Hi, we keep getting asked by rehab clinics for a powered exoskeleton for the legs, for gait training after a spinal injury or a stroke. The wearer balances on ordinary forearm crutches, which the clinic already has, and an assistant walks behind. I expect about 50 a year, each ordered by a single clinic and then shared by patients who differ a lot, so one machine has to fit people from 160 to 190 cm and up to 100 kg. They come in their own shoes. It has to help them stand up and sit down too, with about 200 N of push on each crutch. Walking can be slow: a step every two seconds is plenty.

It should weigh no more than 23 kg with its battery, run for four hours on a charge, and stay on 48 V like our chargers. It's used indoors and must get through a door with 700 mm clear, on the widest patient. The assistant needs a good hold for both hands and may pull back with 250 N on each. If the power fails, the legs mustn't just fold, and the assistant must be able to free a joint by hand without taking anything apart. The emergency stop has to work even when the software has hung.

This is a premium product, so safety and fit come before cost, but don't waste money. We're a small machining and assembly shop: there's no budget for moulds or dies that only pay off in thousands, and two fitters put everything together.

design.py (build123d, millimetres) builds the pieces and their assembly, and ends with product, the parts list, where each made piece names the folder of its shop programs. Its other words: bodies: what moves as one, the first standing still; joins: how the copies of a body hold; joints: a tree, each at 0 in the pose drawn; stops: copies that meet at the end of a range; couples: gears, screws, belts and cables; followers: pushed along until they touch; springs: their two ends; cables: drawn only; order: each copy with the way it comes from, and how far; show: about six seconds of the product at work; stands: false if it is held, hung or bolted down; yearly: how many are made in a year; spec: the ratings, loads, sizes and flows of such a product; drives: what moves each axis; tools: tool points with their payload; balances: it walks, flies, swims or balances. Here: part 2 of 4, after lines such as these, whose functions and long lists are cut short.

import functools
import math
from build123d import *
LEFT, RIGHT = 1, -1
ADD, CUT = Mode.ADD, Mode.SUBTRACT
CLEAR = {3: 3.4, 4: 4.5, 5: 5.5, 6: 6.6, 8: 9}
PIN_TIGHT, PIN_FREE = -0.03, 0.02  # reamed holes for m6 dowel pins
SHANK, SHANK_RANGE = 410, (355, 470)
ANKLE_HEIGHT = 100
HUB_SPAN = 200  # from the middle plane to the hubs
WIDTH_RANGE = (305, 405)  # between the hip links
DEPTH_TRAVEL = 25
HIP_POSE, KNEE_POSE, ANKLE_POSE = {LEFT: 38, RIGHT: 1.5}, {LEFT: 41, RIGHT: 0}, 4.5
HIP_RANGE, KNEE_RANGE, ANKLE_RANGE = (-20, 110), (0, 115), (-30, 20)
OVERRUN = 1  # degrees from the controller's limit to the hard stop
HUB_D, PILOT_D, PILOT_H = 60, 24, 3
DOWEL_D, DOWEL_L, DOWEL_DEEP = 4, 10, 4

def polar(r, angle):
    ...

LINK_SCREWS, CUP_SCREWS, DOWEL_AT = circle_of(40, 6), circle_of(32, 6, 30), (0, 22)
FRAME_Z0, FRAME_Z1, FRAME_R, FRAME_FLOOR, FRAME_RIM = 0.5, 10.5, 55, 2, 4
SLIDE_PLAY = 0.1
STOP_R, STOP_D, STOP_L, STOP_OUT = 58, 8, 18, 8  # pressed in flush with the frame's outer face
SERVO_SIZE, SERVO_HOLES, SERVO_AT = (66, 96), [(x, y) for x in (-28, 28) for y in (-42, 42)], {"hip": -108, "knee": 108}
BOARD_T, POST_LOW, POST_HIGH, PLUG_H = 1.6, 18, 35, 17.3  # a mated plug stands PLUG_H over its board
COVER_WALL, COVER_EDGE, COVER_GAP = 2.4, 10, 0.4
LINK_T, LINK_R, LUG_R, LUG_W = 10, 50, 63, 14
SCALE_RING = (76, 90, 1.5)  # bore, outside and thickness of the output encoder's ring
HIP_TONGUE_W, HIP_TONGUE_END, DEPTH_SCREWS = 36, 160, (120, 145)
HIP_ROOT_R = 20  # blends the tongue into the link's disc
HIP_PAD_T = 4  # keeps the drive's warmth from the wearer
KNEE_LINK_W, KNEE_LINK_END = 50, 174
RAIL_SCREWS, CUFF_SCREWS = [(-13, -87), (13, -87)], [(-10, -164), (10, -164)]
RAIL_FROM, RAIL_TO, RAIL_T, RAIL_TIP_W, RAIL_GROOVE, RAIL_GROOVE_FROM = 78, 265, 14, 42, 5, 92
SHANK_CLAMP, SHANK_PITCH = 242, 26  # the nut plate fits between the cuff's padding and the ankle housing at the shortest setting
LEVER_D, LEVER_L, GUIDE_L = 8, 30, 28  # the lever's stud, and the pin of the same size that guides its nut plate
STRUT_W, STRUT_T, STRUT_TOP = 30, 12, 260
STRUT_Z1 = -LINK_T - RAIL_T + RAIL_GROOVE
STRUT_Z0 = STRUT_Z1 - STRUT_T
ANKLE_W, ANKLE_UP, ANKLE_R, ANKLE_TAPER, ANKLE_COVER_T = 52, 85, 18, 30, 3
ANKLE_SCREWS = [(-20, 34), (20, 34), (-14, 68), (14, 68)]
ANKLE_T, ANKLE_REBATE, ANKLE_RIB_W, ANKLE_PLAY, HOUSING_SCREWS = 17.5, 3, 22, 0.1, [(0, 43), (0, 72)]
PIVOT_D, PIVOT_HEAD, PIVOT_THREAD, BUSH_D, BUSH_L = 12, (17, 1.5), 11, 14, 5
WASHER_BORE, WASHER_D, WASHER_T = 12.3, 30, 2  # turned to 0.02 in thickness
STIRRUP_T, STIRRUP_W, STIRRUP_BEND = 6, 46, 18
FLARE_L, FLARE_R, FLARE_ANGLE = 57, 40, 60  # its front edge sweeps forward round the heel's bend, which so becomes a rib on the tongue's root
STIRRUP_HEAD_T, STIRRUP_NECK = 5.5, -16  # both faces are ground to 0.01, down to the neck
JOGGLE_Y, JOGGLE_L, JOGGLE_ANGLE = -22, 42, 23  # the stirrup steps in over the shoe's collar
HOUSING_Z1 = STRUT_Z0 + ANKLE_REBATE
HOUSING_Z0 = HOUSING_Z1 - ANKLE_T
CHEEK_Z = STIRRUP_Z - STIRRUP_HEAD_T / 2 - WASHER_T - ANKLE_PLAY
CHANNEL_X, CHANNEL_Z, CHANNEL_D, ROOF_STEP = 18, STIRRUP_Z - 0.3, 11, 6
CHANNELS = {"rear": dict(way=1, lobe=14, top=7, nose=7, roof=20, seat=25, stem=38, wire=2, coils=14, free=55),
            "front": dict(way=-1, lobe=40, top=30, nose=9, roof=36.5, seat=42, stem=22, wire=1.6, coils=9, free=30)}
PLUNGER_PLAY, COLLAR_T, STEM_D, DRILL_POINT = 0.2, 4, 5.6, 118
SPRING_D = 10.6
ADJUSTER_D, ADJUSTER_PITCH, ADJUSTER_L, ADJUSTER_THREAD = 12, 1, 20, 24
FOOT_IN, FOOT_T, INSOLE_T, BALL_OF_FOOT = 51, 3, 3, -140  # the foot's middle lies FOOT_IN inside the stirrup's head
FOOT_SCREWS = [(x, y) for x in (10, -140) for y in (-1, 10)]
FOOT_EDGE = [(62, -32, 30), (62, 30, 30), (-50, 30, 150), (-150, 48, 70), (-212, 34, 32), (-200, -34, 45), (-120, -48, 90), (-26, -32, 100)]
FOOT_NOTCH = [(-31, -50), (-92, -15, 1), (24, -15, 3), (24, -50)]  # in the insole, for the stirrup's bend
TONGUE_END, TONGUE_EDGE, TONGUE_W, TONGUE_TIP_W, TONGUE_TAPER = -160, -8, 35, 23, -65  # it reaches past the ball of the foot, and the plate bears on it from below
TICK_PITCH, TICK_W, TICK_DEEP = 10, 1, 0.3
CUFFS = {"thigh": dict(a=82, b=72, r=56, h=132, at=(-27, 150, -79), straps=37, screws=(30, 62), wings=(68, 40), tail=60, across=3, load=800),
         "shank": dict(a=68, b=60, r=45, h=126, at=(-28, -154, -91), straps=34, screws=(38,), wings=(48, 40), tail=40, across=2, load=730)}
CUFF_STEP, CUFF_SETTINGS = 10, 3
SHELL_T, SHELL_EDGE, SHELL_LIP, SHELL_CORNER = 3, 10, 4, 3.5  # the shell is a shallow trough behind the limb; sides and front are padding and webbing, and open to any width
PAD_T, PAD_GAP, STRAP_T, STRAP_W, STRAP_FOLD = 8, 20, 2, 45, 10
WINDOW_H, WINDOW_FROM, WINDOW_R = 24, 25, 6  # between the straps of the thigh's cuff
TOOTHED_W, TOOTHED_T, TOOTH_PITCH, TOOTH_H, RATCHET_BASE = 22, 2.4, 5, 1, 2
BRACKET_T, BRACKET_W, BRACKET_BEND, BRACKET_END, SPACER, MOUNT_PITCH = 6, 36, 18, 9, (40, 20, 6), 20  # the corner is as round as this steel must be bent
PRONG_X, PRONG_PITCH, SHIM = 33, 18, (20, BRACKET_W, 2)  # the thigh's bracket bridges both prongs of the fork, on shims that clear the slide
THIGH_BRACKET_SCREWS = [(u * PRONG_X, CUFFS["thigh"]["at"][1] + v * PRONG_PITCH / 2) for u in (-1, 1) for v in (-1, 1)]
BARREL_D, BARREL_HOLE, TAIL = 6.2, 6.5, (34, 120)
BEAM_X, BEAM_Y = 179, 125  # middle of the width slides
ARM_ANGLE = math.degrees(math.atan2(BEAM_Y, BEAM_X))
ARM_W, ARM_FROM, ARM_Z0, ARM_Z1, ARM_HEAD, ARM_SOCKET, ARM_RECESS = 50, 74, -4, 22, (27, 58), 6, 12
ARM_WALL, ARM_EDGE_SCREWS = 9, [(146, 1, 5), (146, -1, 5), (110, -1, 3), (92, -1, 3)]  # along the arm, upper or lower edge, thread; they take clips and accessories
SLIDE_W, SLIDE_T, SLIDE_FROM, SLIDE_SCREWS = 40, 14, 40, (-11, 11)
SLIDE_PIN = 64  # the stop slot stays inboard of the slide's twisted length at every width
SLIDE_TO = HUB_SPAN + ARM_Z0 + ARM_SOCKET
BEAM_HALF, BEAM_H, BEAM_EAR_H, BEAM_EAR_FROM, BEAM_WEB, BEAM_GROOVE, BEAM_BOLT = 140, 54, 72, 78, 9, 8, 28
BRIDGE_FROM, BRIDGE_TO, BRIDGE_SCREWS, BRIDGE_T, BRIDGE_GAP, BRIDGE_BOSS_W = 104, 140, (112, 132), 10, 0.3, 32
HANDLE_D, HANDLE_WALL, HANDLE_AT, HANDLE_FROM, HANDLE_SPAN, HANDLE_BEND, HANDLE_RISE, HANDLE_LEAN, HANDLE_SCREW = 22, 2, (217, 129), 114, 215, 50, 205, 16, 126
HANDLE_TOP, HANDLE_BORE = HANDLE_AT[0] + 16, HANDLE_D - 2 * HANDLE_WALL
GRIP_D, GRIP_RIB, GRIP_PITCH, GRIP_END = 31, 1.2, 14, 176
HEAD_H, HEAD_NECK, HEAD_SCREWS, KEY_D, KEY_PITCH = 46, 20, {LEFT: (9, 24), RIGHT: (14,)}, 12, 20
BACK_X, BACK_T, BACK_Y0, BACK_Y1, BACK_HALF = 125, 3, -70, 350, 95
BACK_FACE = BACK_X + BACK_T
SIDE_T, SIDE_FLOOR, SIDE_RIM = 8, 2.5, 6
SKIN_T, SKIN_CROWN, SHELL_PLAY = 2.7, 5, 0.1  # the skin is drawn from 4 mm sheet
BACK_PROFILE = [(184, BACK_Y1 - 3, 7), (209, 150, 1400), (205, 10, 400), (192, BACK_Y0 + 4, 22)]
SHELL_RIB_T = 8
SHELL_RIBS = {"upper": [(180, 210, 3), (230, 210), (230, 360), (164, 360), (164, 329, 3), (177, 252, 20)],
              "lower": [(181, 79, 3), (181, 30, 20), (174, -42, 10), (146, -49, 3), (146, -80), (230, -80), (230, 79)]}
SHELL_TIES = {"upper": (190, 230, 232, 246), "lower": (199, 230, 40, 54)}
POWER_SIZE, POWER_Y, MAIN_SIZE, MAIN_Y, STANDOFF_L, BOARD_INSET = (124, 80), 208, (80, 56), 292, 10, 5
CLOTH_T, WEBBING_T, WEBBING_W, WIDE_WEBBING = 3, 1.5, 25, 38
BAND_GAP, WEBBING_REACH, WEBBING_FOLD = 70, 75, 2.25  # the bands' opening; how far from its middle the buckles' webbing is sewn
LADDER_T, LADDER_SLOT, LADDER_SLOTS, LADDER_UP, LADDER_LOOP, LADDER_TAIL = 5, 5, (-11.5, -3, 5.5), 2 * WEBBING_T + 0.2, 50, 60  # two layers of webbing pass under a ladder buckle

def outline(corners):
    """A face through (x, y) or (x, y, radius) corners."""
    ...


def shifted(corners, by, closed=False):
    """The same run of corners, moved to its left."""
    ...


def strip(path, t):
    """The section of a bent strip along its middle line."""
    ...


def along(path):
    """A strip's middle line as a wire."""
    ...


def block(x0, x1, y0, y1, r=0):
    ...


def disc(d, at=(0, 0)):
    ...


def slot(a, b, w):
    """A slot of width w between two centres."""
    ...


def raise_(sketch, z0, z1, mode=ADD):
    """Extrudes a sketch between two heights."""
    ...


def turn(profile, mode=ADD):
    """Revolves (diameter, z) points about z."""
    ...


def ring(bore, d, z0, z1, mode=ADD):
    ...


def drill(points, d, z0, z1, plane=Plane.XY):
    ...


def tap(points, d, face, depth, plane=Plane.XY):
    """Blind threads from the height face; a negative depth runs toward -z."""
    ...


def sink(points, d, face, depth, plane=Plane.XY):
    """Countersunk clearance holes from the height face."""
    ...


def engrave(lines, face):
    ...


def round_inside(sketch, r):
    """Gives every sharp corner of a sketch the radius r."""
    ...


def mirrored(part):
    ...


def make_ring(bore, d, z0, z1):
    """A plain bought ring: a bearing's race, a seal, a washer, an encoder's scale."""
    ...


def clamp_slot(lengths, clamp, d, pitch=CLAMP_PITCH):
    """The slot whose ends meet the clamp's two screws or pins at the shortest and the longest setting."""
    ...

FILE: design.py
def make_plug(d, head):
    with BuildPart() as plug:
        tip, barb = -COVER_WALL - 2.5, -COVER_WALL - 0.1
        turn([(0, 0), (d - 1.8, 0), (d - 1.8, tip), (d - 0.6, tip), (d + 0.7, barb - 0.2), (d + 0.7, barb), (d - 0.2, barb), (d - 0.2, 0), (head, 0), (head, 0.6), (0.7 * head, 1.6), (0, 2)])
        with Locations((0, 0, tip / 2)):
            with PolarLocations(0, 2, 0, 180):
                Box(head, 0.22 * d, -tip, mode=CUT)  # leaves four fingers
    return plug.part


STRAIN_RELIEF_BUSH_HOLE = 19  # panel hole, diameter; the lead's ten-way plug passes through it
STRAIN_RELIEF_BUSH_FLATS = 17.4  # panel hole, across its two flats
STRAIN_RELIEF_BUSH_PANEL = 2.4  # thickest panel; the thinnest is 0.8
STRAIN_RELIEF_BUSH_HEAD = 22  # head, largest width
STRAIN_RELIEF_BUSH_HEAD_T = 6.6  # head stands out from the panel
STRAIN_RELIEF_BUSH_LENGTH = 16.5  # length in all
STRAIN_RELIEF_BUSH_CORD_W = 7.2  # cord width
STRAIN_RELIEF_BUSH_CORD_H = 7.2  # cord height; equal to the width if round


def make_strain_relief_bush_bushing():
    tail, corner = STRAIN_RELIEF_BUSH_LENGTH - STRAIN_RELIEF_BUSH_HEAD_T, min(STRAIN_RELIEF_BUSH_CORD_W, STRAIN_RELIEF_BUSH_CORD_H) / 2 - 0.01
    with BuildPart() as bushing:
        Cylinder(STRAIN_RELIEF_BUSH_HOLE / 2 - 0.1, STRAIN_RELIEF_BUSH_PANEL + 0.1, align=(Align.CENTER, Align.CENTER, Align.MAX))
        with Locations((0, 0, -tail)):
            Cone(STRAIN_RELIEF_BUSH_HOLE / 2 - 0.9, STRAIN_RELIEF_BUSH_HOLE / 2 + 0.5, tail - STRAIN_RELIEF_BUSH_PANEL - 0.1, align=(Align.CENTER, Align.CENTER, Align.MIN))  # snaps behind the panel
        Box(2 * STRAIN_RELIEF_BUSH_HOLE, STRAIN_RELIEF_BUSH_FLATS - 0.2, 2 * STRAIN_RELIEF_BUSH_LENGTH, mode=Mode.INTERSECT)
        with BuildSketch():
            Circle(STRAIN_RELIEF_BUSH_HEAD / 2)
            Rectangle(STRAIN_RELIEF_BUSH_HEAD, STRAIN_RELIEF_BUSH_FLATS + 2.4, mode=Mode.INTERSECT)
        extrude(amount=STRAIN_RELIEF_BUSH_HEAD_T)
        fillet(bushing.faces().sort_by(Axis.Z)[-1].edges(), 0.8)
        with BuildSketch(Plane.XY.offset(-tail)):
            RectangleRounded(STRAIN_RELIEF_BUSH_CORD_W, STRAIN_RELIEF_BUSH_CORD_H, corner)
        extrude(amount=STRAIN_RELIEF_BUSH_LENGTH, mode=Mode.SUBTRACT)
        for y, z in ((0.5, -tail), (-0.5, -0.35 * tail), (0.5, 0.4 * STRAIN_RELIEF_BUSH_HEAD_T)):
            with BuildSketch(Plane.XY.offset(z)):
                with Locations((0, y)):
                    RectangleRounded(STRAIN_RELIEF_BUSH_CORD_W, STRAIN_RELIEF_BUSH_CORD_H, corner)
            extrude(amount=0.4 * tail, mode=Mode.SUBTRACT)  # what stays between are the ridges that bend and grip the cord
        with Locations((0, 0, -tail)):
            Box(2 * STRAIN_RELIEF_BUSH_HOLE, 0.3, tail, align=(Align.CENTER, Align.CENTER, Align.MIN), mode=Mode.SUBTRACT)  # split between the halves
        with Locations((0, 0, 0)):
            Box(STRAIN_RELIEF_BUSH_HEAD, 0.3, STRAIN_RELIEF_BUSH_HEAD_T, align=(Align.MAX, Align.CENTER, Align.MIN), mode=Mode.SUBTRACT)  # the other side of the head is the hinge
    return bushing.part


P_CLIP_NYLON_D = 7  # diameter of the cable or bundle that it holds
P_CLIP_NYLON_W = 10  # width of the band
P_CLIP_NYLON_T = 1.2  # thickness of the band
P_CLIP_NYLON_BEND = 1  # inner radius of the upper leg's bend
P_CLIP_NYLON_HOLE = 4.4  # screw hole
P_CLIP_NYLON_HX = 11.5  # from the cable's axis to the screw
P_CLIP_NYLON_END = 16.5  # from the cable's axis to the legs' end


def make_p_clip_nylon_band():
    r, b = P_CLIP_NYLON_D / 2 + P_CLIP_NYLON_T / 2, P_CLIP_NYLON_BEND + P_CLIP_NYLON_T / 2  # to the middle of the band: the loop, the upper leg's bend
    zl, zu = r + P_CLIP_NYLON_T / 2, 1.5 * P_CLIP_NYLON_T + 0.2
    fall = math.asin((zl - zu - b) / (r + b))
    xb = (r + b) * math.cos(fall)
    deg = math.degrees(fall)
    with BuildPart() as band:
        with BuildLine(Plane.XZ) as path:
            Line((P_CLIP_NYLON_END, P_CLIP_NYLON_T / 2), (0, P_CLIP_NYLON_T / 2))
            CenterArc((0, zl), r, -90, -270 - deg)
            CenterArc((xb, zu + b), b, 180 - deg, 90 + deg)
            Line((xb, zu), (P_CLIP_NYLON_END, zu))
        with BuildSketch(Plane(origin=(P_CLIP_NYLON_END, 0, P_CLIP_NYLON_T / 2), x_dir=(0, 1, 0), z_dir=(-1, 0, 0))):
            Rectangle(P_CLIP_NYLON_W, P_CLIP_NYLON_T)
        sweep(path=path.line)
        with Locations((P_CLIP_NYLON_HX, 0)):
            Cylinder(P_CLIP_NYLON_HOLE / 2, 10, mode=Mode.SUBTRACT)
        fillet(band.edges().filter_by(Axis.Z).group_by(Axis.X)[-1], 0.4 * P_CLIP_NYLON_W)  # the legs' rounded ends
    return band.part


def board_holes(size):
    return [(x * (size[0] / 2 - BOARD_INSET), y * (size[1] / 2 - BOARD_INSET)) for x in (-1, 1) for y in (-1, 1)]


def make_board(size, holes):
    with BuildPart() as board:
        raise_(block(-size[0] / 2, size[0] / 2, -size[1] / 2, size[1] / 2), 0, BOARD_T)
        drill(holes, 3.2, 0, BOARD_T)
    return board.part


def make_servo_board():
    return make_board(SERVO_SIZE, SERVO_HOLES)


def make_power_board():
    return make_board(POWER_SIZE, board_holes(POWER_SIZE))


def make_main_board():
    return make_board(MAIN_SIZE, board_holes(MAIN_SIZE))


# ---------------------------------------------------------------- links
def fan(r, first, last):
    """A sector between two angles."""
    a, b, c = (polar(r, angle) for angle in (first, (first + last) / 2, last))
    return Face(Wire([Edge.make_line((0, 0), a), Edge.make_three_point_arc(a, b, c), Edge.make_line(c, (0, 0))]))


def link_plate(tongue, first, last):
    """A link whose stop pin runs between two angles; the track's floor keeps skin and cloth out of the nip."""
    ends = ((first, -1), (last, 1))
    lugs = [Rot(0, 0, a) * block(0, LUG_R, 0, way * (STOP_D / 2 + LUG_W)) for a, way in ends]
    raise_(round_inside(disc(2 * LINK_R) + tongue + fan(LUG_R, first, last) + lugs, 3.2), -LINK_T, 0)
    track = fan(2 * LUG_R, first, last) + [Rot(0, 0, a) * block(0, 2 * LUG_R, 0, way * STOP_D / 2) for a, way in ends]
    raise_(round_inside((track & disc(2 * LUG_R + 30)) - disc(2 * LINK_R), 3.2), -STOP_OUT, 0, CUT)


def link_face(angle=0.0):
    """Pilot, dowel, screws and encoder groove where a link meets a hub."""
    hub = Plane.XY.rotated((0, 0, angle))
    drill([(0, 0)], PILOT_D, -LINK_T, 0)
    drill([DOWEL_AT], DOWEL_D + PIN_FREE, -LINK_T, 0, hub)
    sink(LINK_SCREWS, 5, -LINK_T, LINK_T, hub)
    ring(SCALE_RING[0] - 0.2, SCALE_RING[1] + 0.2, -SCALE_RING[2], 0, CUT)


@functools.cache
def make_hip_link():
    """x runs along its tongue."""
    half, down = (HIP_TONGUE_W - SLIDE_PLAY) / 2, -90 - ARM_ANGLE
    blank = (disc(2 * LINK_R) + block(0, HIP_TONGUE_END, -half, half)).faces()[0]
    root = blank.vertices().group_by(Axis.X)[0]
    with BuildPart() as link:
        link_plate(blank.fillet_2d(HIP_ROOT_R, root), down - HIP_RANGE[1] - OVERRUN, down - HIP_RANGE[0] + OVERRUN)
        link_face(-ARM_ANGLE)
        drill([(r, 0) for r in DEPTH_SCREWS], 6, -LINK_T, 0)
    return link.part


@functools.cache
def make_knee_link():
    with BuildPart() as link:
        link_plate(block(-KNEE_LINK_W / 2, KNEE_LINK_W / 2, -KNEE_LINK_END, 0), 90 - KNEE_RANGE[1] - OVERRUN, 90 - KNEE_RANGE[0] + OVERRUN)
        link_face()
        raise_(block(-16, 16, -132, -108, 6), -6, 0, CUT)
        drill(RAIL_SCREWS + CUFF_SCREWS, CLEAR[6], -LINK_T, 0)
    return link.part


def make_hip_pad():
    return make_pad(2 * LINK_R, 2 * LINK_R, HIP_PAD_T, LINK_R)


def make_hip_link_right():
    return mirrored(make_hip_link())


def make_knee_link_right():
    return mirrored(make_knee_link())


# ---------------------------------------------------------------- shank and foot
LEVER_AT, GUIDE_AT = ((0, -SHANK_CLAMP + way * SHANK_PITCH / 2) for way in (-1, 1))


def make_shank_rail():
    top, tip, z0 = KNEE_LINK_W / 2, RAIL_TIP_W / 2, -LINK_T - RAIL_T
    with BuildPart() as rail:
        raise_(outline([(top, -RAIL_FROM, 8), (-top, -RAIL_FROM, 8), (-top, -KNEE_LINK_END - 10, 60), (-tip, -RAIL_TO, 4), (tip, -RAIL_TO, 4), (top, -KNEE_LINK_END - 10, 60)]), z0, -LINK_T)
        raise_(block(-STRUT_W / 2, STRUT_W / 2, -RAIL_TO - 10, -RAIL_GROOVE_FROM, 5), z0, STRUT_Z1, CUT)
        drill(RAIL_SCREWS + CUFF_SCREWS, 6, z0, -LINK_T)
        drill([LEVER_AT], CLEAR[LEVER_D], z0, -LINK_T)
        drill([GUIDE_AT], LEVER_D + PIN_TIGHT, z0, -LINK_T)
    return rail.part


def ankle_sketch():
    half, slope = ANKLE_W / 2, math.radians(ANKLE_TAPER)
    tip = -ANKLE_R / math.sin(slope)
    waist = tip + half / math.tan(slope)
    return outline([(-half, ANKLE_UP, 4), (-half, waist, 20), (0, tip, ANKLE_R), (half, waist, 20), (half, ANKLE_UP, 4)])


SHANK_TICKS = [((7, y), (12, y)) for y in range(SHANK_RANGE[0] - RAIL_TO, SHANK_RANGE[1] - RAIL_TO + 1, TICK_PITCH)]


def make_shank_strut():
    half = (STRUT_W - SLIDE_PLAY) / 2
    with BuildPart() as strut:
        raise_(ankle_sketch(), STRUT_Z0, STRUT_Z1)
        raise_(outline([(half + 4, ANKLE_UP - 5), (half + 4, ANKLE_UP), (half, ANKLE_UP, 4), (half, STRUT_TOP, 5), (-half, STRUT_TOP, 5), (-half, ANKLE_UP, 4), (-half - 4, ANKLE_UP), (-half - 4, ANKLE_UP - 5)]), STRUT_Z0, STRUT_Z1)
        rib, clear = (ANKLE_RIB_W - SLIDE_PLAY) / 2, ANKLE_UP + ADJUSTER_L + 10
        left = round_inside(disc(WASHER_D) + block(-rib, rib, 0, STRUT_TOP) + outline([(rib, ANKLE_UP + 1), (half + 1, clear), (half + 1, STRUT_TOP), (-half - 1, STRUT_TOP), (-half - 1, clear), (-rib, ANKLE_UP + 1)]), 3.2)
        raise_(block(-ANKLE_W, ANKLE_W, -ANKLE_W, clear) - left, STRUT_Z0, HOUSING_Z1 + ANKLE_PLAY, CUT)  # takes the housing and clears the adjusters; a rib keys it, and ends in the thrust washer's seat
        raise_(clamp_slot(SHANK_RANGE, SHANK_CLAMP, LEVER_D, SHANK_PITCH), STRUT_Z0, STRUT_Z1, CUT)
        drill(ANKLE_SCREWS, 4, STRUT_Z0, STRUT_Z1)
        sink(HOUSING_SCREWS, 6, STRUT_Z1, -STRUT_T)
        drill([(0, 0)], PIVOT_D, STRUT_Z0, STRUT_Z1)
        engrave(SHANK_TICKS, STRUT_Z1)
    return strut.part


def make_ankle_cover():
    with BuildPart() as cover:
        raise_(ankle_sketch(), 0, ANKLE_COVER_T)
        drill(ANKLE_SCREWS, CLEAR[4], 0, ANKLE_COVER_T)
        drill([(0, 0)], CLEAR[6], 0, ANKLE_COVER_T)
    return cover.part


# A double-action orthotic ankle. Each lobe of the stirrup lifts a sprung plunger off its seat, until the plunger's stem meets its adjuster.
# The rear spring holds the toes up with 1.8 N m, and 0.3 more for each turn of its adjuster; foot and shoe ask 1.2. The adjusters, drawn fully open, are screwed in for each wearer, as far as to lock the joint.
# The front stop carries the wearer in stance, so its lobe is a long flat arc that bears across the stirrup's whole thickness. Channels and lobes are packed with grease.
def ankle_travel(end):
    """Degrees from rest to the front or the rear stop."""
    return abs(ANKLE_RANGE[end == "front"] - ANKLE_POSE)


def plunger_lift(end):
    """How far a plunger has risen at its stop."""
    c, (cos, sin) = CHANNELS[end], polar(1, ankle_travel(end))
    return round(CHANNEL_X * sin + (c["lobe"] - c["top"]) * (1 - cos), 2)


def spring_fitted(end):
    return CHANNELS[end]["stem"] + plunger_lift(end)


def seat_level(end, d):
    """The height at which the point of the channel's drill has the diameter d."""
    return CHANNELS[end]["seat"] - (CHANNEL_D - d) / 2 / math.tan(math.radians(DRILL_POINT / 2))


def ankle_block():
    rear, front = (c["roof"] for c in CHANNELS.values())
    room = outline([(-ANKLE_W, -ANKLE_W), (ANKLE_W, -ANKLE_W), (ANKLE_W, rear), (ROOF_STEP, rear, 6), (-ROOF_STEP, front, 6), (-ANKLE_W, front)])
    with BuildPart() as housing:
        raise_(ankle_sketch(), HOUSING_Z0, HOUSING_Z1)
        raise_(room, CHEEK_Z, HOUSING_Z1, CUT)  # the stirrup swings here
        raise_(block(-ANKLE_RIB_W / 2, ANKLE_RIB_W / 2, 0, ANKLE_UP), STRUT_Z0, HOUSING_Z1, CUT)  # it seats on the strut's rib
        drill(HOUSING_SCREWS, 6, HOUSING_Z0, HOUSING_Z1)
        drill([(0, 0)], PIVOT_D, HOUSING_Z0, CHEEK_Z)
        drill([(0, 0)], PIVOT_HEAD[0] + 1, HOUSING_Z0, HOUSING_Z0 + PIVOT_HEAD[1])
    return housing.part


def make_ankle_housing():
    thread_end = ANKLE_UP - ADJUSTER_THREAD
    channels = [Pos(c["way"] * CHANNEL_X, 0, CHANNEL_Z) * Rot(-90, 0, 0)
                * make_turned([(0, c["roof"]), (c["nose"], c["roof"]), (c["nose"], seat_level(end, c["nose"])), (CHANNEL_D, c["seat"]), (CHANNEL_D, thread_end), (ADJUSTER_D, thread_end), (ADJUSTER_D, ANKLE_UP), (0, ANKLE_UP)])
                for end, c in CHANNELS.items()]
    with BuildPart() as housing:
        add(ankle_block())
        add(channels, mode=CUT)
    return housing.part


def make_ankle_housing_right():
    return mirrored(make_ankle_housing())


def plunger_profile(end):
    """z runs up its channel from the level of the pivot."""
    c = CHANNELS[end]
    nose, collar, shoulder = c["nose"] - PLUNGER_PLAY, CHANNEL_D - PLUNGER_PLAY, c["seat"] + COLLAR_T
    top = shoulder + c["stem"]
    return [(0, c["top"]), (nose - 0.6, c["top"]), (nose, c["top"] + 0.3), (nose, seat_level(end, nose)), (collar, seat_level(end, collar)), (collar, shoulder), (STEM_D, shoulder), (STEM_D, top - 0.3), (STEM_D - 0.6, top), (0, top)]


def make_ankle_plunger(end="rear"):
    with BuildPart() as plunger:
        turn(plunger_profile(end))
        fillet(plunger.edges().filter_by(GeomType.CIRCLE).group_by(Axis.Z)[-3].sort_by(SortBy.RADIUS)[0], 0.5)  # the stem's root
    return plunger.part


def make_stance_plunger():
    return make_ankle_plunger("front")


def make_ankle_spring(end):
    return make_ring(SPRING_D - 2 * CHANNELS[end]["wire"], SPRING_D, 0, spring_fitted(end))


def pivot_profile(d=PIVOT_D - 0.02):
    head, neck = PIVOT_HEAD[0], HOUSING_Z0 + PIVOT_HEAD[1]
    return [(0, HOUSING_Z0), (head - 0.6, HOUSING_Z0), (head, HOUSING_Z0 + 0.3), (head, neck), (d, neck), (d, STRUT_Z1 - 0.5), (d - 1, STRUT_Z1), (0, STRUT_Z1)]


def make_ankle_pivot():
    """With its screw it ties the cheeks together, so that the thrust washers take the foot's sideways moment."""
    with BuildPart() as pivot:
        turn(pivot_profile())
        tap([(0, 0)], 6, STRUT_Z1, -PIVOT_THREAD)
    return pivot.part


def lobe_corners(end):
    """A lobe, from the pivot's side outward; it stands square to the shank at rest."""
    c, sweep_angle = CHANNELS[end], ankle_travel(end) + OVERRUN
    run = c["lobe"] * math.tan(math.radians(sweep_angle / 2))
    out, fall = polar(run + 2.5, sweep_angle)
    corners = [(CHANNEL_X - 3, c["top"], 2), (CHANNEL_X + run, c["top"], c["lobe"]), (CHANNEL_X + run + out, c["top"] - fall, 2)]
    return [(*tuple((Rot(0, 0, ANKLE_POSE) * Pos(c["way"] * x, y)).position)[:2], r) for x, y, r in corners]


def stirrup_head():
    """The top of the stirrup, from the pivot."""
    half, hub, rear = STIRRUP_W / 2, WASHER_D / 2, lobe_corners("rear")
    over_hub = [(*rear[0][:2], 1), (*polar(hub + 0.5, 55), hub)]
    return outline([(-half, STIRRUP_NECK), (half, STIRRUP_NECK), (half, STIRRUP_NECK + 3, 8), *rear[:0:-1], *over_hub, *lobe_corners("front"), (-half, STIRRUP_NECK + 3, 8)])


def stirrup_path():
    """Its middle line in y and z: in over the shoe's collar, down inside the shoe, and under the foot as far as its middle."""
    r, low, (drop, step) = STIRRUP_BEND + STIRRUP_T / 2, FOOT_T + STIRRUP_T / 2 - ANKLE_HEIGHT, polar(JOGGLE_L, JOGGLE_ANGLE)
    return [(STIRRUP_NECK, 0), (JOGGLE_Y, 0, r), (JOGGLE_Y - drop, -step, r), (low, -step, r), (low, -FOOT_IN)]


TONGUE_FROM = stirrup_path()[3][2] - stirrup_path()[3][1] - FOOT_IN  # where the heel's bend ends
UNDER_FOOT = Plane((0, FOOT_T - ANKLE_HEIGHT, -FOOT_IN), x_dir=(1, 0, 0), z_dir=(0, 1, 0))


def flare(run):
    """How far the front edge has swept forward, so far along the stirrup from where it begins to."""
    on_arc = min(max(run, 0), polar(FLARE_R, FLARE_ANGLE)[1])
    return FLARE_R - math.sqrt(FLARE_R ** 2 - on_arc ** 2) + max(run - on_arc, 0) * math.tan(math.radians(FLARE_ANGLE))


def tongue_sketch():
    """The tongue, with the flared part laid flat beside it."""
    half, root, inner = STIRRUP_W / 2, TONGUE_FROM - FLARE_L, TONGUE_EDGE + TONGUE_W
    return outline([(half, root), (half, inner, 12), (TONGUE_TAPER, inner, 100), (TONGUE_END, TONGUE_EDGE + TONGUE_TIP_W, 8), (TONGUE_END, TONGUE_EDGE, 8),
                    (-half - flare(TONGUE_EDGE - root), TONGUE_EDGE, 20), (-half, root + FLARE_R * math.tan(math.radians(FLARE_ANGLE / 2)), FLARE_R), (-half, root)])


@functools.cache
def make_stirrup():
    low, past = stirrup_path()[-1][0], 2
    bent = [*stirrup_path()[:-1], (low, -FOOT_IN - TONGUE_FROM - past)]
    line = Plane.YZ * along(bent)
    with BuildPart() as stirrup:
        extrude(Plane.YZ.offset(TONGUE_END) * strip(bent, STIRRUP_T), STIRRUP_W / 2 - TONGUE_END, dir=(1, 0, 0))
        loft([Plane(line @ (k / 30), x_dir=(1, 0, 0), z_dir=line % (k / 30)) * block(TONGUE_END - 1, -STIRRUP_W / 2 - flare(FLARE_L + past - line.length * (1 - k / 30)), -STIRRUP_T, STIRRUP_T) for k in range(31)], mode=CUT)
        raise_(stirrup_head(), -STIRRUP_HEAD_T / 2, STIRRUP_HEAD_T / 2)
        extrude(UNDER_FOOT * (tongue_sketch() & block(TONGUE_END - 1, STIRRUP_W, TONGUE_FROM + past, FOOT_IN)).faces()[0], STIRRUP_T, dir=(0, 1, 0))
        drill([(0, 0)], BUSH_D, -STIRRUP_T, STIRRUP_T)
        drill(FOOT_SCREWS, 4, 0, STIRRUP_T, UNDER_FOOT)
    return stirrup.part


def make_stirrup_right():
    return mirrored(make_stirrup())


def make_thrust_washer():
    return make_ring(WASHER_BORE, WASHER_D, 0, WASHER_T)


def make_foot_plate(side=LEFT):
    """One blank for both feet, countersunk from the face that lies in the shoe."""
    # Feet come in three lengths on the same stirrup, and are changed at the pivot's screw; the longest is drawn
    with BuildPart() as plate:
        raise_(outline(FOOT_EDGE), 0, FOOT_T)
        sink(FOOT_SCREWS, 4, FOOT_T * (side == RIGHT), side * FOOT_T)
    return plate.part


def make_foot_plate_right():
    return make_foot_plate(RIGHT)


def make_insole():
    with BuildPart() as insole:
        raise_(outline(FOOT_EDGE), 0, INSOLE_T)
        raise_(outline(FOOT_NOTCH), 0, INSOLE_T, CUT)
    return insole.part


def make_filler_sole():
    """Firm cork, level with the stirrup's tongue, so that the foot feels no edge."""
    with BuildPart() as sole:
        raise_(outline(FOOT_EDGE), 0, STIRRUP_T)
        raise_(Face(tongue_sketch().outer_wire().offset_2d(0.5)), 0, STIRRUP_T, CUT)
    return sole.part


# ---------------------------------------------------------------- cuffs: x to the rear, y toward the other leg, z along the limb
def loop_path(front, rear, half, r, gap):
    """A band round a limb or the trunk, open at the front, running clockwise."""
    return [(front, gap / 2), (front, half, r), (rear, half, r), (rear, -half, r), (front, -half, r), (front, -gap / 2)]


def cuff_path(kind, out):
    """The loop that lies out from the shell's outer face."""
    c = CUFFS[kind]
    return shifted(loop_path(-c["a"], c["a"], c["b"], c["r"], PAD_GAP), out)

def wing(kind, way, out, angle):
    """The corner round which a path, so far out from the shell's outer face, turns forward by an angle."""
    c = CUFFS[kind]
    return c["a"] + out, way * (c["b"] - c["r"] + (c["r"] + out) * math.tan(math.radians(angle / 2))), c["r"] + out


def wing_tip(bend, angle):
    x, y, r = bend
    across, forward = polar(r * math.tan(math.radians(angle / 2)) + SHELL_LIP, angle)
    return x - forward, y + math.copysign(across, y)


def shell_path(kind):
    angles = CUFFS[kind]["wings"]
    inner, outer = (wing(kind, way, -SHELL_T / 2, angle) for way, angle in zip((1, -1), angles))
    return [wing_tip(inner, angles[0]), inner, outer, wing_tip(outer, angles[1])]


def strap_path(kind):
    """The webbing runs behind the shell and over the padding. It leaves the inner front corner open, and ends under its buckle."""
    soft, c = cuff_path(kind, STRAP_T / 2 - SHELL_T), CUFFS[kind]
    side, rear, folds = soft[2][1], [], []
    for way, angle in zip((1, -1), c["wings"]):
        rear.append(wing(kind, way, STRAP_T / 2, angle))
        folds.append((rear[-1][0] - (side - abs(rear[-1][1])) * math.tan(math.radians(angle)), way * side, STRAP_FOLD))
    return [(c["r"] - c["a"], side), folds[0], *rear, folds[1], soft[4], (soft[5][0], c["b"] - c["r"])]


def toothed_path(kind):
    """Sewn under the webbing's other end, the toothed strap spans that corner and runs through the buckle; its tail lets the cuff out to a girth of 540 or 420."""
    c = CUFFS[kind]
    x, y, r = bend = wing(kind, -1, STRAP_T + RATCHET_BASE + TOOTHED_T / 2 - SHELL_T, c["tail"])
    tip, side = wing_tip(bend, c["tail"]), c["b"] - SHELL_T - TOOTHED_T / 2
    return [(10, side), (-x, side, c["r"] - SHELL_T), (-x, y, r), (-tip[0], tip[1])]


def strap_seats(kind):
    """Planes on the shell's outer face, z outward, where a strap is screwed on."""
    c = CUFFS[kind]
    return [Plane(Vector(c["a"] - c["r"], c["b"] - c["r"]) + Vector(polar(c["r"], a)), x_dir=(0, 0, 1), z_dir=(*polar(1, a), 0)) for a in c["screws"]]


def mount_seats(kind):
    return [Plane((CUFFS[kind]["a"], way * MOUNT_PITCH / 2, 0), x_dir=(0, 0, 1), z_dir=(1, 0, 0)) for way in (-1, 1)]


def shell_holes(kind):
    return [p.shift_origin(p.origin + Vector(0, 0, way * CUFFS[kind]["straps"])) for p in strap_seats(kind) for way in (-1, 1)] + mount_seats(kind)


def make_band(path, t, width, holes=(), d=0.0):
    with BuildPart() as band:
        raise_(strip(path, t), -width / 2, width / 2)
        for plane in holes:
            drill([(0, 0)], d, -8, 8, plane)
    return band.part


def shell_height(kind):
    return 2 * (CUFFS[kind]["straps"] + SHELL_EDGE)


def make_cuff_shell(kind):
    c, path = CUFFS[kind], shell_path(kind)
    with BuildPart() as shell:
        add(make_band(path, SHELL_T, shell_height(kind), shell_holes(kind), BARREL_HOLE))
        if kind == "thigh":
            add(Pos(c["a"] - c["r"], c["b"] - c["r"]) * Rot(0, 0, WINDOW_FROM) * cuff_window(c["r"]), mode=CUT)
        fillet([e for e in shell.edges() if e.length < 2 * SHELL_T and min(math.dist(tuple(e.center())[:2], tip) for tip in (path[0], path[-1])) < 0.01], SHELL_CORNER)
    return shell.part


def cuff_window(r):
    with BuildPart() as window:
        revolve(Plane.XZ * block(r - SHELL_T - 1, r + 1, -WINDOW_H / 2, WINDOW_H / 2), Axis.Z, 90)
        fillet(window.edges().filter_by(GeomType.LINE).group_by(SortBy.LENGTH)[0], WINDOW_R)
    return window.part


def pad_bands(kind):
    """Height and levels of a cuff's padding; the thigh's is two bands."""
    whole = CUFFS[kind]["h"]
    return ((whole - WINDOW_H) / 2, [way * (whole + WINDOW_H) / 4 for way in (-1, 1)]) if kind == "thigh" else (whole, [0])


def make_cuff_pad(kind):
    return make_band(cuff_path(kind, -SHELL_T - PAD_T / 2), PAD_T, pad_bands(kind)[0])


def make_cuff_strap(kind):
    return make_band(strap_path(kind), STRAP_T, STRAP_W, strap_seats(kind), BARREL_HOLE)


def make_toothed_strap(kind):
    path = along(toothed_path(kind))
    tooth = Plane.XY * outline([(0, -TOOTHED_T / 2 + 0.2), (0, -TOOTHED_T / 2 - TOOTH_H), (TOOTH_PITCH - 1.5, -TOOTHED_T / 2 + 0.2)])
    shares = [1 - k * TOOTH_PITCH / path.length for k in range(1, int((path.length - 45) / TOOTH_PITCH))]
    with BuildPart() as strap:
        raise_(strip(toothed_path(kind), TOOTHED_T), -TOOTHED_W / 2, TOOTHED_W / 2)
        extrude([Plane(path @ s, x_dir=path % s, z_dir=(0, 0, 1)) * tooth for s in shares], TOOTHED_W / 2 - 2, both=True)
    return strap.part


def make_strap_tail():
    return make_pad(*TAIL, STRAP_T, 12)


def bracket_layout(kind, hand=LEFT):
    """Middle line and screw holes of a cuff's bracket."""
    c = CUFFS[kind]
    x, y, z = c["at"]
    screws, side, climb = (THIGH_BRACKET_SCREWS, FRAME_Z0 - SHIM[2] - BRACKET_T / 2, 0) if kind == "thigh" else (CUFF_SCREWS, BRACKET_T / 2, CUFF_STEP)
    rows = sorted((u - k * CUFF_STEP, v + k * climb) for u, v in screws for k in range(CUFF_SETTINGS))
    across = sorted({u + k * CUFF_STEP for u, _ in SPACER_HOLES for k in range(c["across"])})
    rear = c["a"] + SPACER[2] + BRACKET_T / 2
    path = [(rows[0][0] - x - BRACKET_END, z - side), (rear, z - side, BRACKET_BEND + BRACKET_T / 2), (rear, across[-1] + BRACKET_END)]
    side_holes = [Plane((u - x, z - side, hand * (v - y)), z_dir=(0, 1, 0)) for u, v in rows]
    return path, side_holes, [Plane((rear - BRACKET_T / 2, u, 0), z_dir=(1, 0, 0)) for u in across], CLEAR[5 if kind == "thigh" else 6]


def make_cuff_bracket(kind, hand=LEFT):
    path, side_holes, rear_holes, d = bracket_layout(kind, hand)
    with BuildPart() as bracket:
        add(make_band(path, BRACKET_T, BRACKET_W, side_holes, d))
        for plane in rear_holes:
            drill([(0, 0)], CLEAR[5], 0, BRACKET_T, plane)
    return bracket.part


SPACER_HOLES = [(way * MOUNT_PITCH / 2, 0) for way in (-1, 1)]


def make_cuff_spacer():
    length, w, t = SPACER
    with BuildPart() as spacer:
        raise_(block(-length / 2, length / 2, -w / 2, w / 2, 4), 0, t)
        drill(SPACER_HOLES, BARREL_HOLE, 0, t)
    return spacer.part


def make_bracket_shim():
    w, h, t = SHIM
    with BuildPart() as shim:
        raise_(block(-w / 2, w / 2, -h / 2, h / 2, 3), 0, t)
        drill([(0, way * PRONG_PITCH / 2) for way in (-1, 1)], CLEAR[5], 0, t)
    return shim.part


def make_ratchet_buckle():
    """The toothed strap runs along x, between its base and its pawl."""
    back = RATCHET_BASE + TOOTHED_T
    with BuildPart() as buckle:
        raise_(block(-16, 16, -15, 15, 3), 0, RATCHET_BASE)
        for y in (-14, 14):  # cheeks
            extrude(Plane.XZ.offset(y) * outline([(-14, 1), (14, 1), (13, 13, 4), (-4, 14, 6), (-14, 7, 3)]), 1, both=True)
        extrude(Plane.XZ * strip([(-24, 9), (-8, 13, 14), (12, 11)], 3), 13.5, both=True)  # lever
        extrude(Plane.XZ * outline([(-2 * TOOTH_PITCH, back), (-2 * TOOTH_PITCH, 8), (-14, 8), (-14, 6.5)]), 13.5, both=True)  # pawl
        with Locations((4, 0, back + TOOTH_H + 4.2)):
            Cylinder(4, 28, rotation=(90, 0, 0))
    return buckle.part


def make_ladder_buckle():
    with BuildPart() as buckle:
        half = WEBBING_W / 2 + 0.5
        raise_(block(-18, 18, -half - 3, half + 3, 4), 0, LADDER_T)
        for x in LADDER_SLOTS:
            raise_(block(x - LADDER_SLOT / 2, x + LADDER_SLOT / 2, -half, half, 0.5), 0, LADDER_T, CUT)
        extrude(Plane.XZ * outline([(10, 4), (17, 4), (21, 8, 1), (19, 9, 1)]), half, both=True)  # thumb tab
    return buckle.part


def ladder_path(reach, tail):
    """Along and over the base of a ladder buckle: a loop round its end bar, or, if reach is positive, a strap that passes round its middle bar and locks under the tab."""
    (end, up, down), r = LADDER_SLOTS, WEBBING_FOLD
    low, second, top = WEBBING_T / 2, LADDER_UP - WEBBING_T / 2, LADDER_UP + LADDER_T + WEBBING_T / 2
    if reach < 0:
        return [(reach, low), (end, low, r), (end, top, r), (end - 9, top, 4), (end - 17, second, 4), (tail, second)]
    return [(reach, low), (up, low, r), (up, top, r), (down, top, r), (down, second, r), (tail, second)]


def make_ladder_loop():
    return make_band(ladder_path(-LADDER_LOOP, -LADDER_LOOP), WEBBING_T, WEBBING_W)


SIDE_RELEASE_BUCKLE_STRAP = 38  # width of the strap
SIDE_RELEASE_BUCKLE_W = 43.5  # width
SIDE_RELEASE_BUCKLE_H = 8.5  # thickness
SIDE_RELEASE_BUCKLE_L = 63  # length, closed
SIDE_RELEASE_BUCKLE_SOCKET = 41  # length of the socket
SIDE_RELEASE_BUCKLE_SLOT = 4  # length of a strap slot
SIDE_RELEASE_BUCKLE_BAR = 4  # width of a strap bar
SIDE_RELEASE_BUCKLE_WALL = 1.5  # wall over the prongs
SIDE_RELEASE_BUCKLE_RING = 7.5  # length of the socket's closed mouth


def make_side_release_buckle_socket():
    deep = SIDE_RELEASE_BUCKLE_SOCKET - 1.6 * SIDE_RELEASE_BUCKLE_BAR - SIDE_RELEASE_BUCKLE_SLOT  # the pocket for the prongs
    with BuildPart() as socket:
        with BuildSketch():
            with Locations((-SIDE_RELEASE_BUCKLE_SOCKET / 2, 0)):
                RectangleRounded(SIDE_RELEASE_BUCKLE_SOCKET, SIDE_RELEASE_BUCKLE_W, 0.1 * SIDE_RELEASE_BUCKLE_W)
            for side in (-1, 1):  # bays where fingers reach the prongs
                with Locations((-SIDE_RELEASE_BUCKLE_RING - 0.45 * (deep - SIDE_RELEASE_BUCKLE_RING), side * SIDE_RELEASE_BUCKLE_W * 0.62)):
                    Ellipse(0.42 * (deep - SIDE_RELEASE_BUCKLE_RING), 0.27 * SIDE_RELEASE_BUCKLE_W, mode=Mode.SUBTRACT)
        extrude(amount=SIDE_RELEASE_BUCKLE_H)
        with BuildSketch(Plane.XZ):  # side view: thinner towards the strap
            Polygon((0, 0), (0, SIDE_RELEASE_BUCKLE_H), (-deep * 0.7, SIDE_RELEASE_BUCKLE_H), (-SIDE_RELEASE_BUCKLE_SOCKET, 0.72 * SIDE_RELEASE_BUCKLE_H), (-SIDE_RELEASE_BUCKLE_SOCKET, 0.28 * SIDE_RELEASE_BUCKLE_H), (-deep * 0.7, 0), align=None)
        extrude(amount=SIDE_RELEASE_BUCKLE_W, both=True, mode=Mode.INTERSECT)
        fillet(socket.faces().sort_by(Axis.Z)[-1].edges() + socket.faces().sort_by(Axis.Z)[0].edges(), 0.06 * SIDE_RELEASE_BUCKLE_H)
        with Locations((-deep / 2, 0, SIDE_RELEASE_BUCKLE_H / 2)):
            Box(deep, 0.84 * SIDE_RELEASE_BUCKLE_W, SIDE_RELEASE_BUCKLE_H - 2 * SIDE_RELEASE_BUCKLE_WALL, mode=Mode.SUBTRACT)
        with Locations((-SIDE_RELEASE_BUCKLE_RING - 0.43 * (deep - SIDE_RELEASE_BUCKLE_RING), 0, SIDE_RELEASE_BUCKLE_H / 2)):  # the windows at the sides
            Box(0.86 * (deep - SIDE_RELEASE_BUCKLE_RING), SIDE_RELEASE_BUCKLE_W + 1, SIDE_RELEASE_BUCKLE_H - 2 * SIDE_RELEASE_BUCKLE_WALL, mode=Mode.SUBTRACT)
        with Locations((-SIDE_RELEASE_BUCKLE_SOCKET + SIDE_RELEASE_BUCKLE_BAR + SIDE_RELEASE_BUCKLE_SLOT / 2, 0)):
            Box(SIDE_RELEASE_BUCKLE_SLOT, SIDE_RELEASE_BUCKLE_STRAP + 1, 3 * SIDE_RELEASE_BUCKLE_H, mode=Mode.SUBTRACT)
    return socket.part


def make_side_release_buckle_plug():
    tip, base = SIDE_RELEASE_BUCKLE_SOCKET - 1.6 * SIDE_RELEASE_BUCKLE_BAR - SIDE_RELEASE_BUCKLE_SLOT - 1, SIDE_RELEASE_BUCKLE_L - SIDE_RELEASE_BUCKLE_SOCKET
    arm, thick = 0.42 * SIDE_RELEASE_BUCKLE_W - 0.2, 0.09 * SIDE_RELEASE_BUCKLE_W
    with BuildPart() as plug:
        with BuildSketch(Plane.XY.offset(SIDE_RELEASE_BUCKLE_WALL + 0.2)):
            for side in (-1, 1):  # prongs, each with a shoulder behind the socket's mouth
                with BuildLine():
                    Polyline((1, side * (arm - thick)), (1, side * arm), (-SIDE_RELEASE_BUCKLE_RING - 0.2, side * arm), (-SIDE_RELEASE_BUCKLE_RING - 0.2, side * SIDE_RELEASE_BUCKLE_W / 2))
                    Spline((-SIDE_RELEASE_BUCKLE_RING - 0.2, side * SIDE_RELEASE_BUCKLE_W / 2), (-0.5 * (SIDE_RELEASE_BUCKLE_RING + tip), side * 0.47 * SIDE_RELEASE_BUCKLE_W), (-tip, side * 0.24 * SIDE_RELEASE_BUCKLE_W))
                    Polyline((-tip, side * 0.24 * SIDE_RELEASE_BUCKLE_W), (-tip, side * 0.17 * SIDE_RELEASE_BUCKLE_W), (-0.5 * (SIDE_RELEASE_BUCKLE_RING + tip), side * (arm - thick)), (1, side * (arm - thick)))
                make_face()
            with Locations((1 - tip * 0.42, 0)):
                Rectangle(tip * 0.84, 0.12 * SIDE_RELEASE_BUCKLE_W)  # the guide between them
        extrude(amount=SIDE_RELEASE_BUCKLE_H - 2 * SIDE_RELEASE_BUCKLE_WALL - 0.4)
        with BuildSketch(Plane.XZ):  # side view of the half that stays outside
            Polygon((0.1, 0), (0.1, SIDE_RELEASE_BUCKLE_H), (0.2 * base, SIDE_RELEASE_BUCKLE_H), (base, 0.7 * SIDE_RELEASE_BUCKLE_H), (base, 0.3 * SIDE_RELEASE_BUCKLE_H), (0.2 * base, 0), align=None)
        extrude(amount=SIDE_RELEASE_BUCKLE_W / 2, both=True)
        fillet(plug.edges().group_by(Axis.X)[-1].filter_by(Axis.Z), 0.1 * SIDE_RELEASE_BUCKLE_W)
        with Locations(*[(base - SIDE_RELEASE_BUCKLE_BAR - SIDE_RELEASE_BUCKLE_SLOT / 2 - k * (SIDE_RELEASE_BUCKLE_BAR + SIDE_RELEASE_BUCKLE_SLOT), 0) for k in (0, 1)]):
            Box(SIDE_RELEASE_BUCKLE_SLOT, SIDE_RELEASE_BUCKLE_STRAP + 1, 3 * SIDE_RELEASE_BUCKLE_H, mode=Mode.SUBTRACT)
    return plug.part


BUCKLE_AT = (SIDE_RELEASE_BUCKLE_SOCKET - SIDE_RELEASE_BUCKLE_L / 2, WEBBING_T)  # along and over its band; two layers of webbing pass under the plug


def webbing_path(kind):
    """Along and over the band: the loop round the socket's bar, or the strap that is pulled tight through the plug's two slots."""
    t, r, pitch = WEBBING_T, WEBBING_FOLD, SIDE_RELEASE_BUCKLE_BAR + SIDE_RELEASE_BUCKLE_SLOT
    eye = SIDE_RELEASE_BUCKLE_L / 2 - SIDE_RELEASE_BUCKLE_BAR - SIDE_RELEASE_BUCKLE_SLOT / 2
    low, second, top = t / 2, 1.5 * t + 0.2, BUCKLE_AT[1] + SIDE_RELEASE_BUCKLE_H + 0.3
    if kind == "loop":
        return [(-WEBBING_REACH, low), (-eye, low, r), (-eye, top, r), (-eye - 9, top, 4), (-eye - 19, second, 4), (5 - WEBBING_REACH, second)]
    return [(WEBBING_REACH, low), (eye - pitch, low, r), (eye - pitch, top, r), (eye, top, r), (eye, second, r), (WEBBING_REACH + 25, second)]


def make_buckle_webbing(kind):
    return make_band(webbing_path(kind), WEBBING_T, WIDE_WEBBING)


# ---------------------------------------------------------------- pelvis
def arm_line(r0, r1, across=0.0):
    return [tuple((Rot(0, 0, ARM_ANGLE) * Pos(r, across)).position)[:2] for r in (r0, r1)]


ARM_TICKS = [(arm_line(r, r, 6)[0], arm_line(r, r, 19)[0]) for r in range(162, 190, TICK_PITCH // 2)]
ARM_SCREWS = [(BEAM_X, BEAM_Y + y) for y in SLIDE_SCREWS]
ARM_EDGE_SEATS = [(Plane((*arm_line(r, r, edge * ARM_W / 2)[0], ARM_Z1 - ARM_RECESS / 2), z_dir=(*polar(edge, ARM_ANGLE + 90), 0)), d) for r, edge, d in ARM_EDGE_SCREWS]


@functools.cache
def arm_block():
    slant, (w, h) = Rot(0, 0, ARM_ANGLE), ARM_HEAD
    sketch = slant * block(ARM_FROM, math.hypot(BEAM_X, BEAM_Y) - 8, -ARM_W / 2, ARM_W / 2) + block(BEAM_X - w / 2 - 10, BEAM_X + w / 2, BEAM_Y - h / 2 - 8, BEAM_Y + h / 2)
    play = (CLEAR[6] - 6) / 2
    with BuildPart() as arm:
        raise_(round_inside(sketch, 9), ARM_Z0, ARM_Z1)
        raise_(slant * block(ARM_FROM - 10, HIP_TONGUE_END + 4, -HIP_TONGUE_W / 2, HIP_TONGUE_W / 2, 5), ARM_Z0, 0, CUT)
        raise_(slant * block(ARM_FROM + 8, DEPTH_SCREWS[1] + 11, ARM_WALL - ARM_W / 2, ARM_W / 2 - ARM_WALL, 8), ARM_Z1 - ARM_RECESS, ARM_Z1, CUT)
        raise_(slot(*arm_line(DEPTH_SCREWS[0] - DEPTH_TRAVEL + play, DEPTH_SCREWS[1] - play), CLEAR[6]), ARM_Z0, ARM_Z1, CUT)
        raise_(block(BEAM_X - SLIDE_T / 2, BEAM_X + SLIDE_T / 2, BEAM_Y - SLIDE_W / 2 - 3.2, BEAM_Y + SLIDE_W / 2 + 3.2, 3.2), ARM_Z0, ARM_Z0 + ARM_SOCKET, CUT)  # its flanks carry the hip's torque
        drill(ARM_SCREWS, CLEAR[6], ARM_Z0, ARM_Z1)
        drill(ARM_SCREWS, 11, ARM_Z1 - 7, ARM_Z1)
        engrave(ARM_TICKS, ARM_Z1)
    return arm.part


def make_pelvic_arm():
    with BuildPart() as arm:
        add(arm_block())
        for seat, d in ARM_EDGE_SEATS:
            drill([(0, 0)], d, -ARM_WALL - 1, 0, seat)
    return arm.part


def make_pelvic_arm_right():
    return mirrored(make_pelvic_arm())


# The beam, the width slides and the bridges are drawn with x across the wearer, y up and z to the rear from the slides' middle.
WIDTH_TRAVEL = [w / 2 - HUB_SPAN + LINK_T for w in WIDTH_RANGE]
SLIDE_PIN_D, SLIDE_PIN_L = 6, 16
WIDTH_TICKS = [((x, 8), (x, 16)) for w in range(WIDTH_RANGE[0], WIDTH_RANGE[1] + 1, TICK_PITCH) for x in [BRIDGE_TO + HUB_SPAN - LINK_T - w / 2]]  # read at the bridge's outer face


def make_width_slide():
    half, t = (SLIDE_W - SLIDE_PLAY) / 2, (SLIDE_T - SLIDE_PLAY / 2) / 2
    with BuildPart() as slide:
        raise_(block(SLIDE_FROM, SLIDE_TO, -half, half), -SLIDE_T / 2, 2 * t - SLIDE_T / 2)
        raise_(slot((SLIDE_PIN - WIDTH_TRAVEL[1] + 0.3, 0), (SLIDE_PIN - WIDTH_TRAVEL[0] - 0.3, 0), SLIDE_PIN_D + 0.6), -SLIDE_T, SLIDE_T, CUT)
        tap([(y, 0) for y in SLIDE_SCREWS], 6, SLIDE_TO, -14, Plane.YZ)
        engrave(WIDTH_TICKS, 2 * t - SLIDE_T / 2)
    return slide.part


BEAM_BOLTS = [(side * (BACK_HALF - SIDE_T / 2), way * BEAM_BOLT) for side in (-1, 1) for way in (-1, 1)]
BRIDGE_BOLTS = [(x, way * BEAM_BOLT) for x in BRIDGE_SCREWS for way in (-1, 1)]
BEAM_Z0, BEAM_Z1 = -SLIDE_T / 2 - BEAM_WEB, -SLIDE_T / 2 + BEAM_GROOVE


def make_pelvic_beam():
    quarter = [(BEAM_HALF, BEAM_EAR_H / 2, 4), (BEAM_EAR_FROM + 4, BEAM_EAR_H / 2, 6), (BEAM_EAR_FROM - 8, BEAM_H / 2, 10)]
    upper = quarter + [(-x, y, r) for x, y, r in quarter[::-1]]
    with BuildPart() as beam:
        raise_(outline(upper + [(-x, -y, r) for x, y, r in upper]), BEAM_Z0, BEAM_Z1)
        raise_(block(-BEAM_HALF - 10, BEAM_HALF + 10, -SLIDE_W / 2, SLIDE_W / 2), -SLIDE_T / 2, BEAM_Z1, CUT)
        drill(BEAM_BOLTS, CLEAR[4], BEAM_Z0, BEAM_Z1)
        drill([(side * x, y) for x, y in BRIDGE_BOLTS for side in (-1, 1)], 5, BEAM_Z0, BEAM_Z1)
        drill([(side * SLIDE_PIN, 0) for side in (-1, 1)], SLIDE_PIN_D + PIN_TIGHT, BEAM_Z0, BEAM_Z1)
    return beam.part


BRIDGE_SEAT = SLIDE_T / 2 - SLIDE_PLAY / 2
BRIDGE_BORE = (HANDLE_AT[1] - BEAM_Y, HANDLE_AT[0] - BEAM_X)


def bridge_block():
    y = BRIDGE_BORE[0]
    with BuildPart() as bridge:
        raise_(block(BRIDGE_FROM, BRIDGE_TO, -BEAM_EAR_H / 2, BEAM_EAR_H / 2, 4), BEAM_Z1 + BRIDGE_GAP, BRIDGE_SEAT + BRIDGE_T)
        raise_(block(HANDLE_FROM, BRIDGE_TO, y - BRIDGE_BOSS_W / 2, y + BRIDGE_BOSS_W / 2, 4), BRIDGE_SEAT, HANDLE_TOP - BEAM_X)
        raise_(block(0, 2 * BRIDGE_TO, -SLIDE_W / 2 - 0.2, SLIDE_W / 2 + 0.2), 0, BRIDGE_SEAT, CUT)
        drill(BRIDGE_BOLTS, CLEAR[5], 0, BRIDGE_SEAT + BRIDGE_T)
    return bridge.part


@functools.cache
def make_handle_bridge():
    """Clamps the width slide in the beam, and carries a handle."""
    y, z = BRIDGE_BORE
    with BuildPart() as bridge:
        add(bridge_block())
        drill([(y, z)], HANDLE_D + 0.1, HANDLE_FROM, BRIDGE_TO, Plane.YZ)
        drill([(HANDLE_SCREW, y)], CLEAR[4], z, HANDLE_TOP - BEAM_X)
        drill([(HANDLE_SCREW, y)], 4, BRIDGE_SEAT, z)
    return bridge.part


def make_handle_bridge_left():
    return mirrored(make_handle_bridge())


def handle_path(start=HANDLE_FROM, end=HANDLE_RISE):
    """x outward from the middle plane, y up along the grip."""
    return along([(start, 0), (HANDLE_SPAN, 0, HANDLE_BEND), (HANDLE_SPAN, end)])


def hose(path, d, bore, mode=ADD):
    section = Face(Wire.make_circle(d / 2), [Wire.make_circle(bore / 2)])
    sweep(Plane(path @ 0, z_dir=path % 0) * section, path, mode=mode)


def handle_screw_way(side):
    return (0, side * math.sin(math.radians(HANDLE_LEAN)), math.cos(math.radians(HANDLE_LEAN)))


def make_handle(side=LEFT):
    with BuildPart() as handle:
        hose(handle_path(), HANDLE_D, HANDLE_BORE)
        drill([(0, 0)], CLEAR[4], -HANDLE_D, HANDLE_D, Plane((HANDLE_SCREW, 0, 0), z_dir=handle_screw_way(side)))
        drill([(GRIP_END + z, 0) for z in HEAD_SCREWS[side]], 3.2, HANDLE_SPAN, HANDLE_SPAN + HANDLE_D, Plane.YZ)  # for the tips of the head's screws
    return handle.part


def make_handle_right():
    return make_handle(RIGHT)


def make_grip():
    path = handle_path(HANDLE_SPAN - HANDLE_BEND - 6, GRIP_END)
    with BuildPart() as grip:
        hose(path, GRIP_D, HANDLE_D)
        count = int(path.length / GRIP_PITCH)
        with Locations(*[Plane(path @ ((k + 0.7) / (count + 0.4)), z_dir=path % ((k + 0.7) / (count + 0.4))) for k in range(count)]):
            Torus(GRIP_D / 2 - 1, 1 + GRIP_RIB)
    return grip.part


def make_handle_head(wide=False):
    """z runs up the handle from the end of the grip, x outward; the wide one holds the assistant's keys."""
    top, socket = (56, 36) if wide else (31, 30), HANDLE_RISE - GRIP_END
    with BuildPart() as head:
        loft([block(-GRIP_D / 2, GRIP_D / 2, -GRIP_D / 2, GRIP_D / 2, 13), Pos(0, 0, HEAD_NECK) * block(-GRIP_D / 2, GRIP_D / 2, -GRIP_D / 2, GRIP_D / 2, 11),
              Pos(0, 0, HEAD_H + 6 * wide) * block(-top[0] / 2, top[0] / 2, -top[1] / 2, top[1] / 2, 8)], ruled=True)
        fillet(head.edges().group_by(Axis.Z)[-1], 2)
        turn([(0, 0), (HANDLE_D + 1.3, 0), (HANDLE_D + 0.3, 0.5), (HANDLE_D + 0.3, socket), (HANDLE_BORE, socket), (HANDLE_BORE, HEAD_H - 4), (0, HEAD_H - 4)], CUT)
        drill([(0, z) for z in HEAD_SCREWS[RIGHT if wide else LEFT]], 4, 0, GRIP_D, Plane.YZ)
        if wide:
            drill([(way * KEY_PITCH / 2, 0) for way in (-1, 1)], KEY_D, HEAD_H - 10, HEAD_H + 6)
    return head.part


def make_key_head():
    return make_handle_head(wide=True)


def make_key():
    with BuildPart() as key:
        turn([(0, -14), (KEY_D - 0.2, -14), (KEY_D - 0.2, 0), (15, 0), (14, 1.5), (9, 1.5), (9, 2.5), (0, 2.8)])
    return key.part


# ---------------------------------------------------------------- back unit
def back_corners(inset, crown=0):
    """The side view, inset from the skin; it runs on through the back plate."""
    return shifted([(BACK_X - 20, BACK_Y0 - 1, 0), *[(x + crown, y, r) for x, y, r in BACK_PROFILE[::-1]], (BACK_X - 20, BACK_Y1 + 1, 0)], inset, closed=True)


@functools.cache
def back_body(inset, half):
    """The crowned body under the skin, half wide to each side."""
    with BuildPart() as body:
        loft([Pos(0, 0, z) * outline(back_corners(inset, SKIN_CROWN * (1 - (z / BACK_HALF) ** 2))) for z in (-half, 0, half)])
    return body.part


@functools.cache
def make_back_shell():
    with BuildPart() as shell:
        add(back_body(0, BACK_HALF))
        add(back_body(SKIN_T, BACK_HALF + 1), mode=CUT)
        raise_(block(0, BACK_FACE + 0.3, BACK_Y0 - 5, BACK_Y1 + 5), -BACK_HALF - 1, BACK_HALF + 1, CUT)
    return shell.part


def make_shell_frame(which):
    """Two ribs and a tie, glued into the shell; they hold its inserts."""
    inner = BACK_HALF - SIDE_T - SHELL_PLAY
    with BuildPart() as frame:
        raise_(block(*SHELL_TIES[which]), -inner + 1, inner - 1)
        for side in (-1, 1):
            raise_(outline(SHELL_RIBS[which]), *sorted((side * (inner - SHELL_RIB_T), side * inner)))
        add(back_body(SKIN_T, BACK_HALF + 1), mode=Mode.INTERSECT)
        for side in (-1, 1):
            drill(shell_screws(which), 4, side * (inner - SHELL_RIB_T), side * inner)
    return frame.part
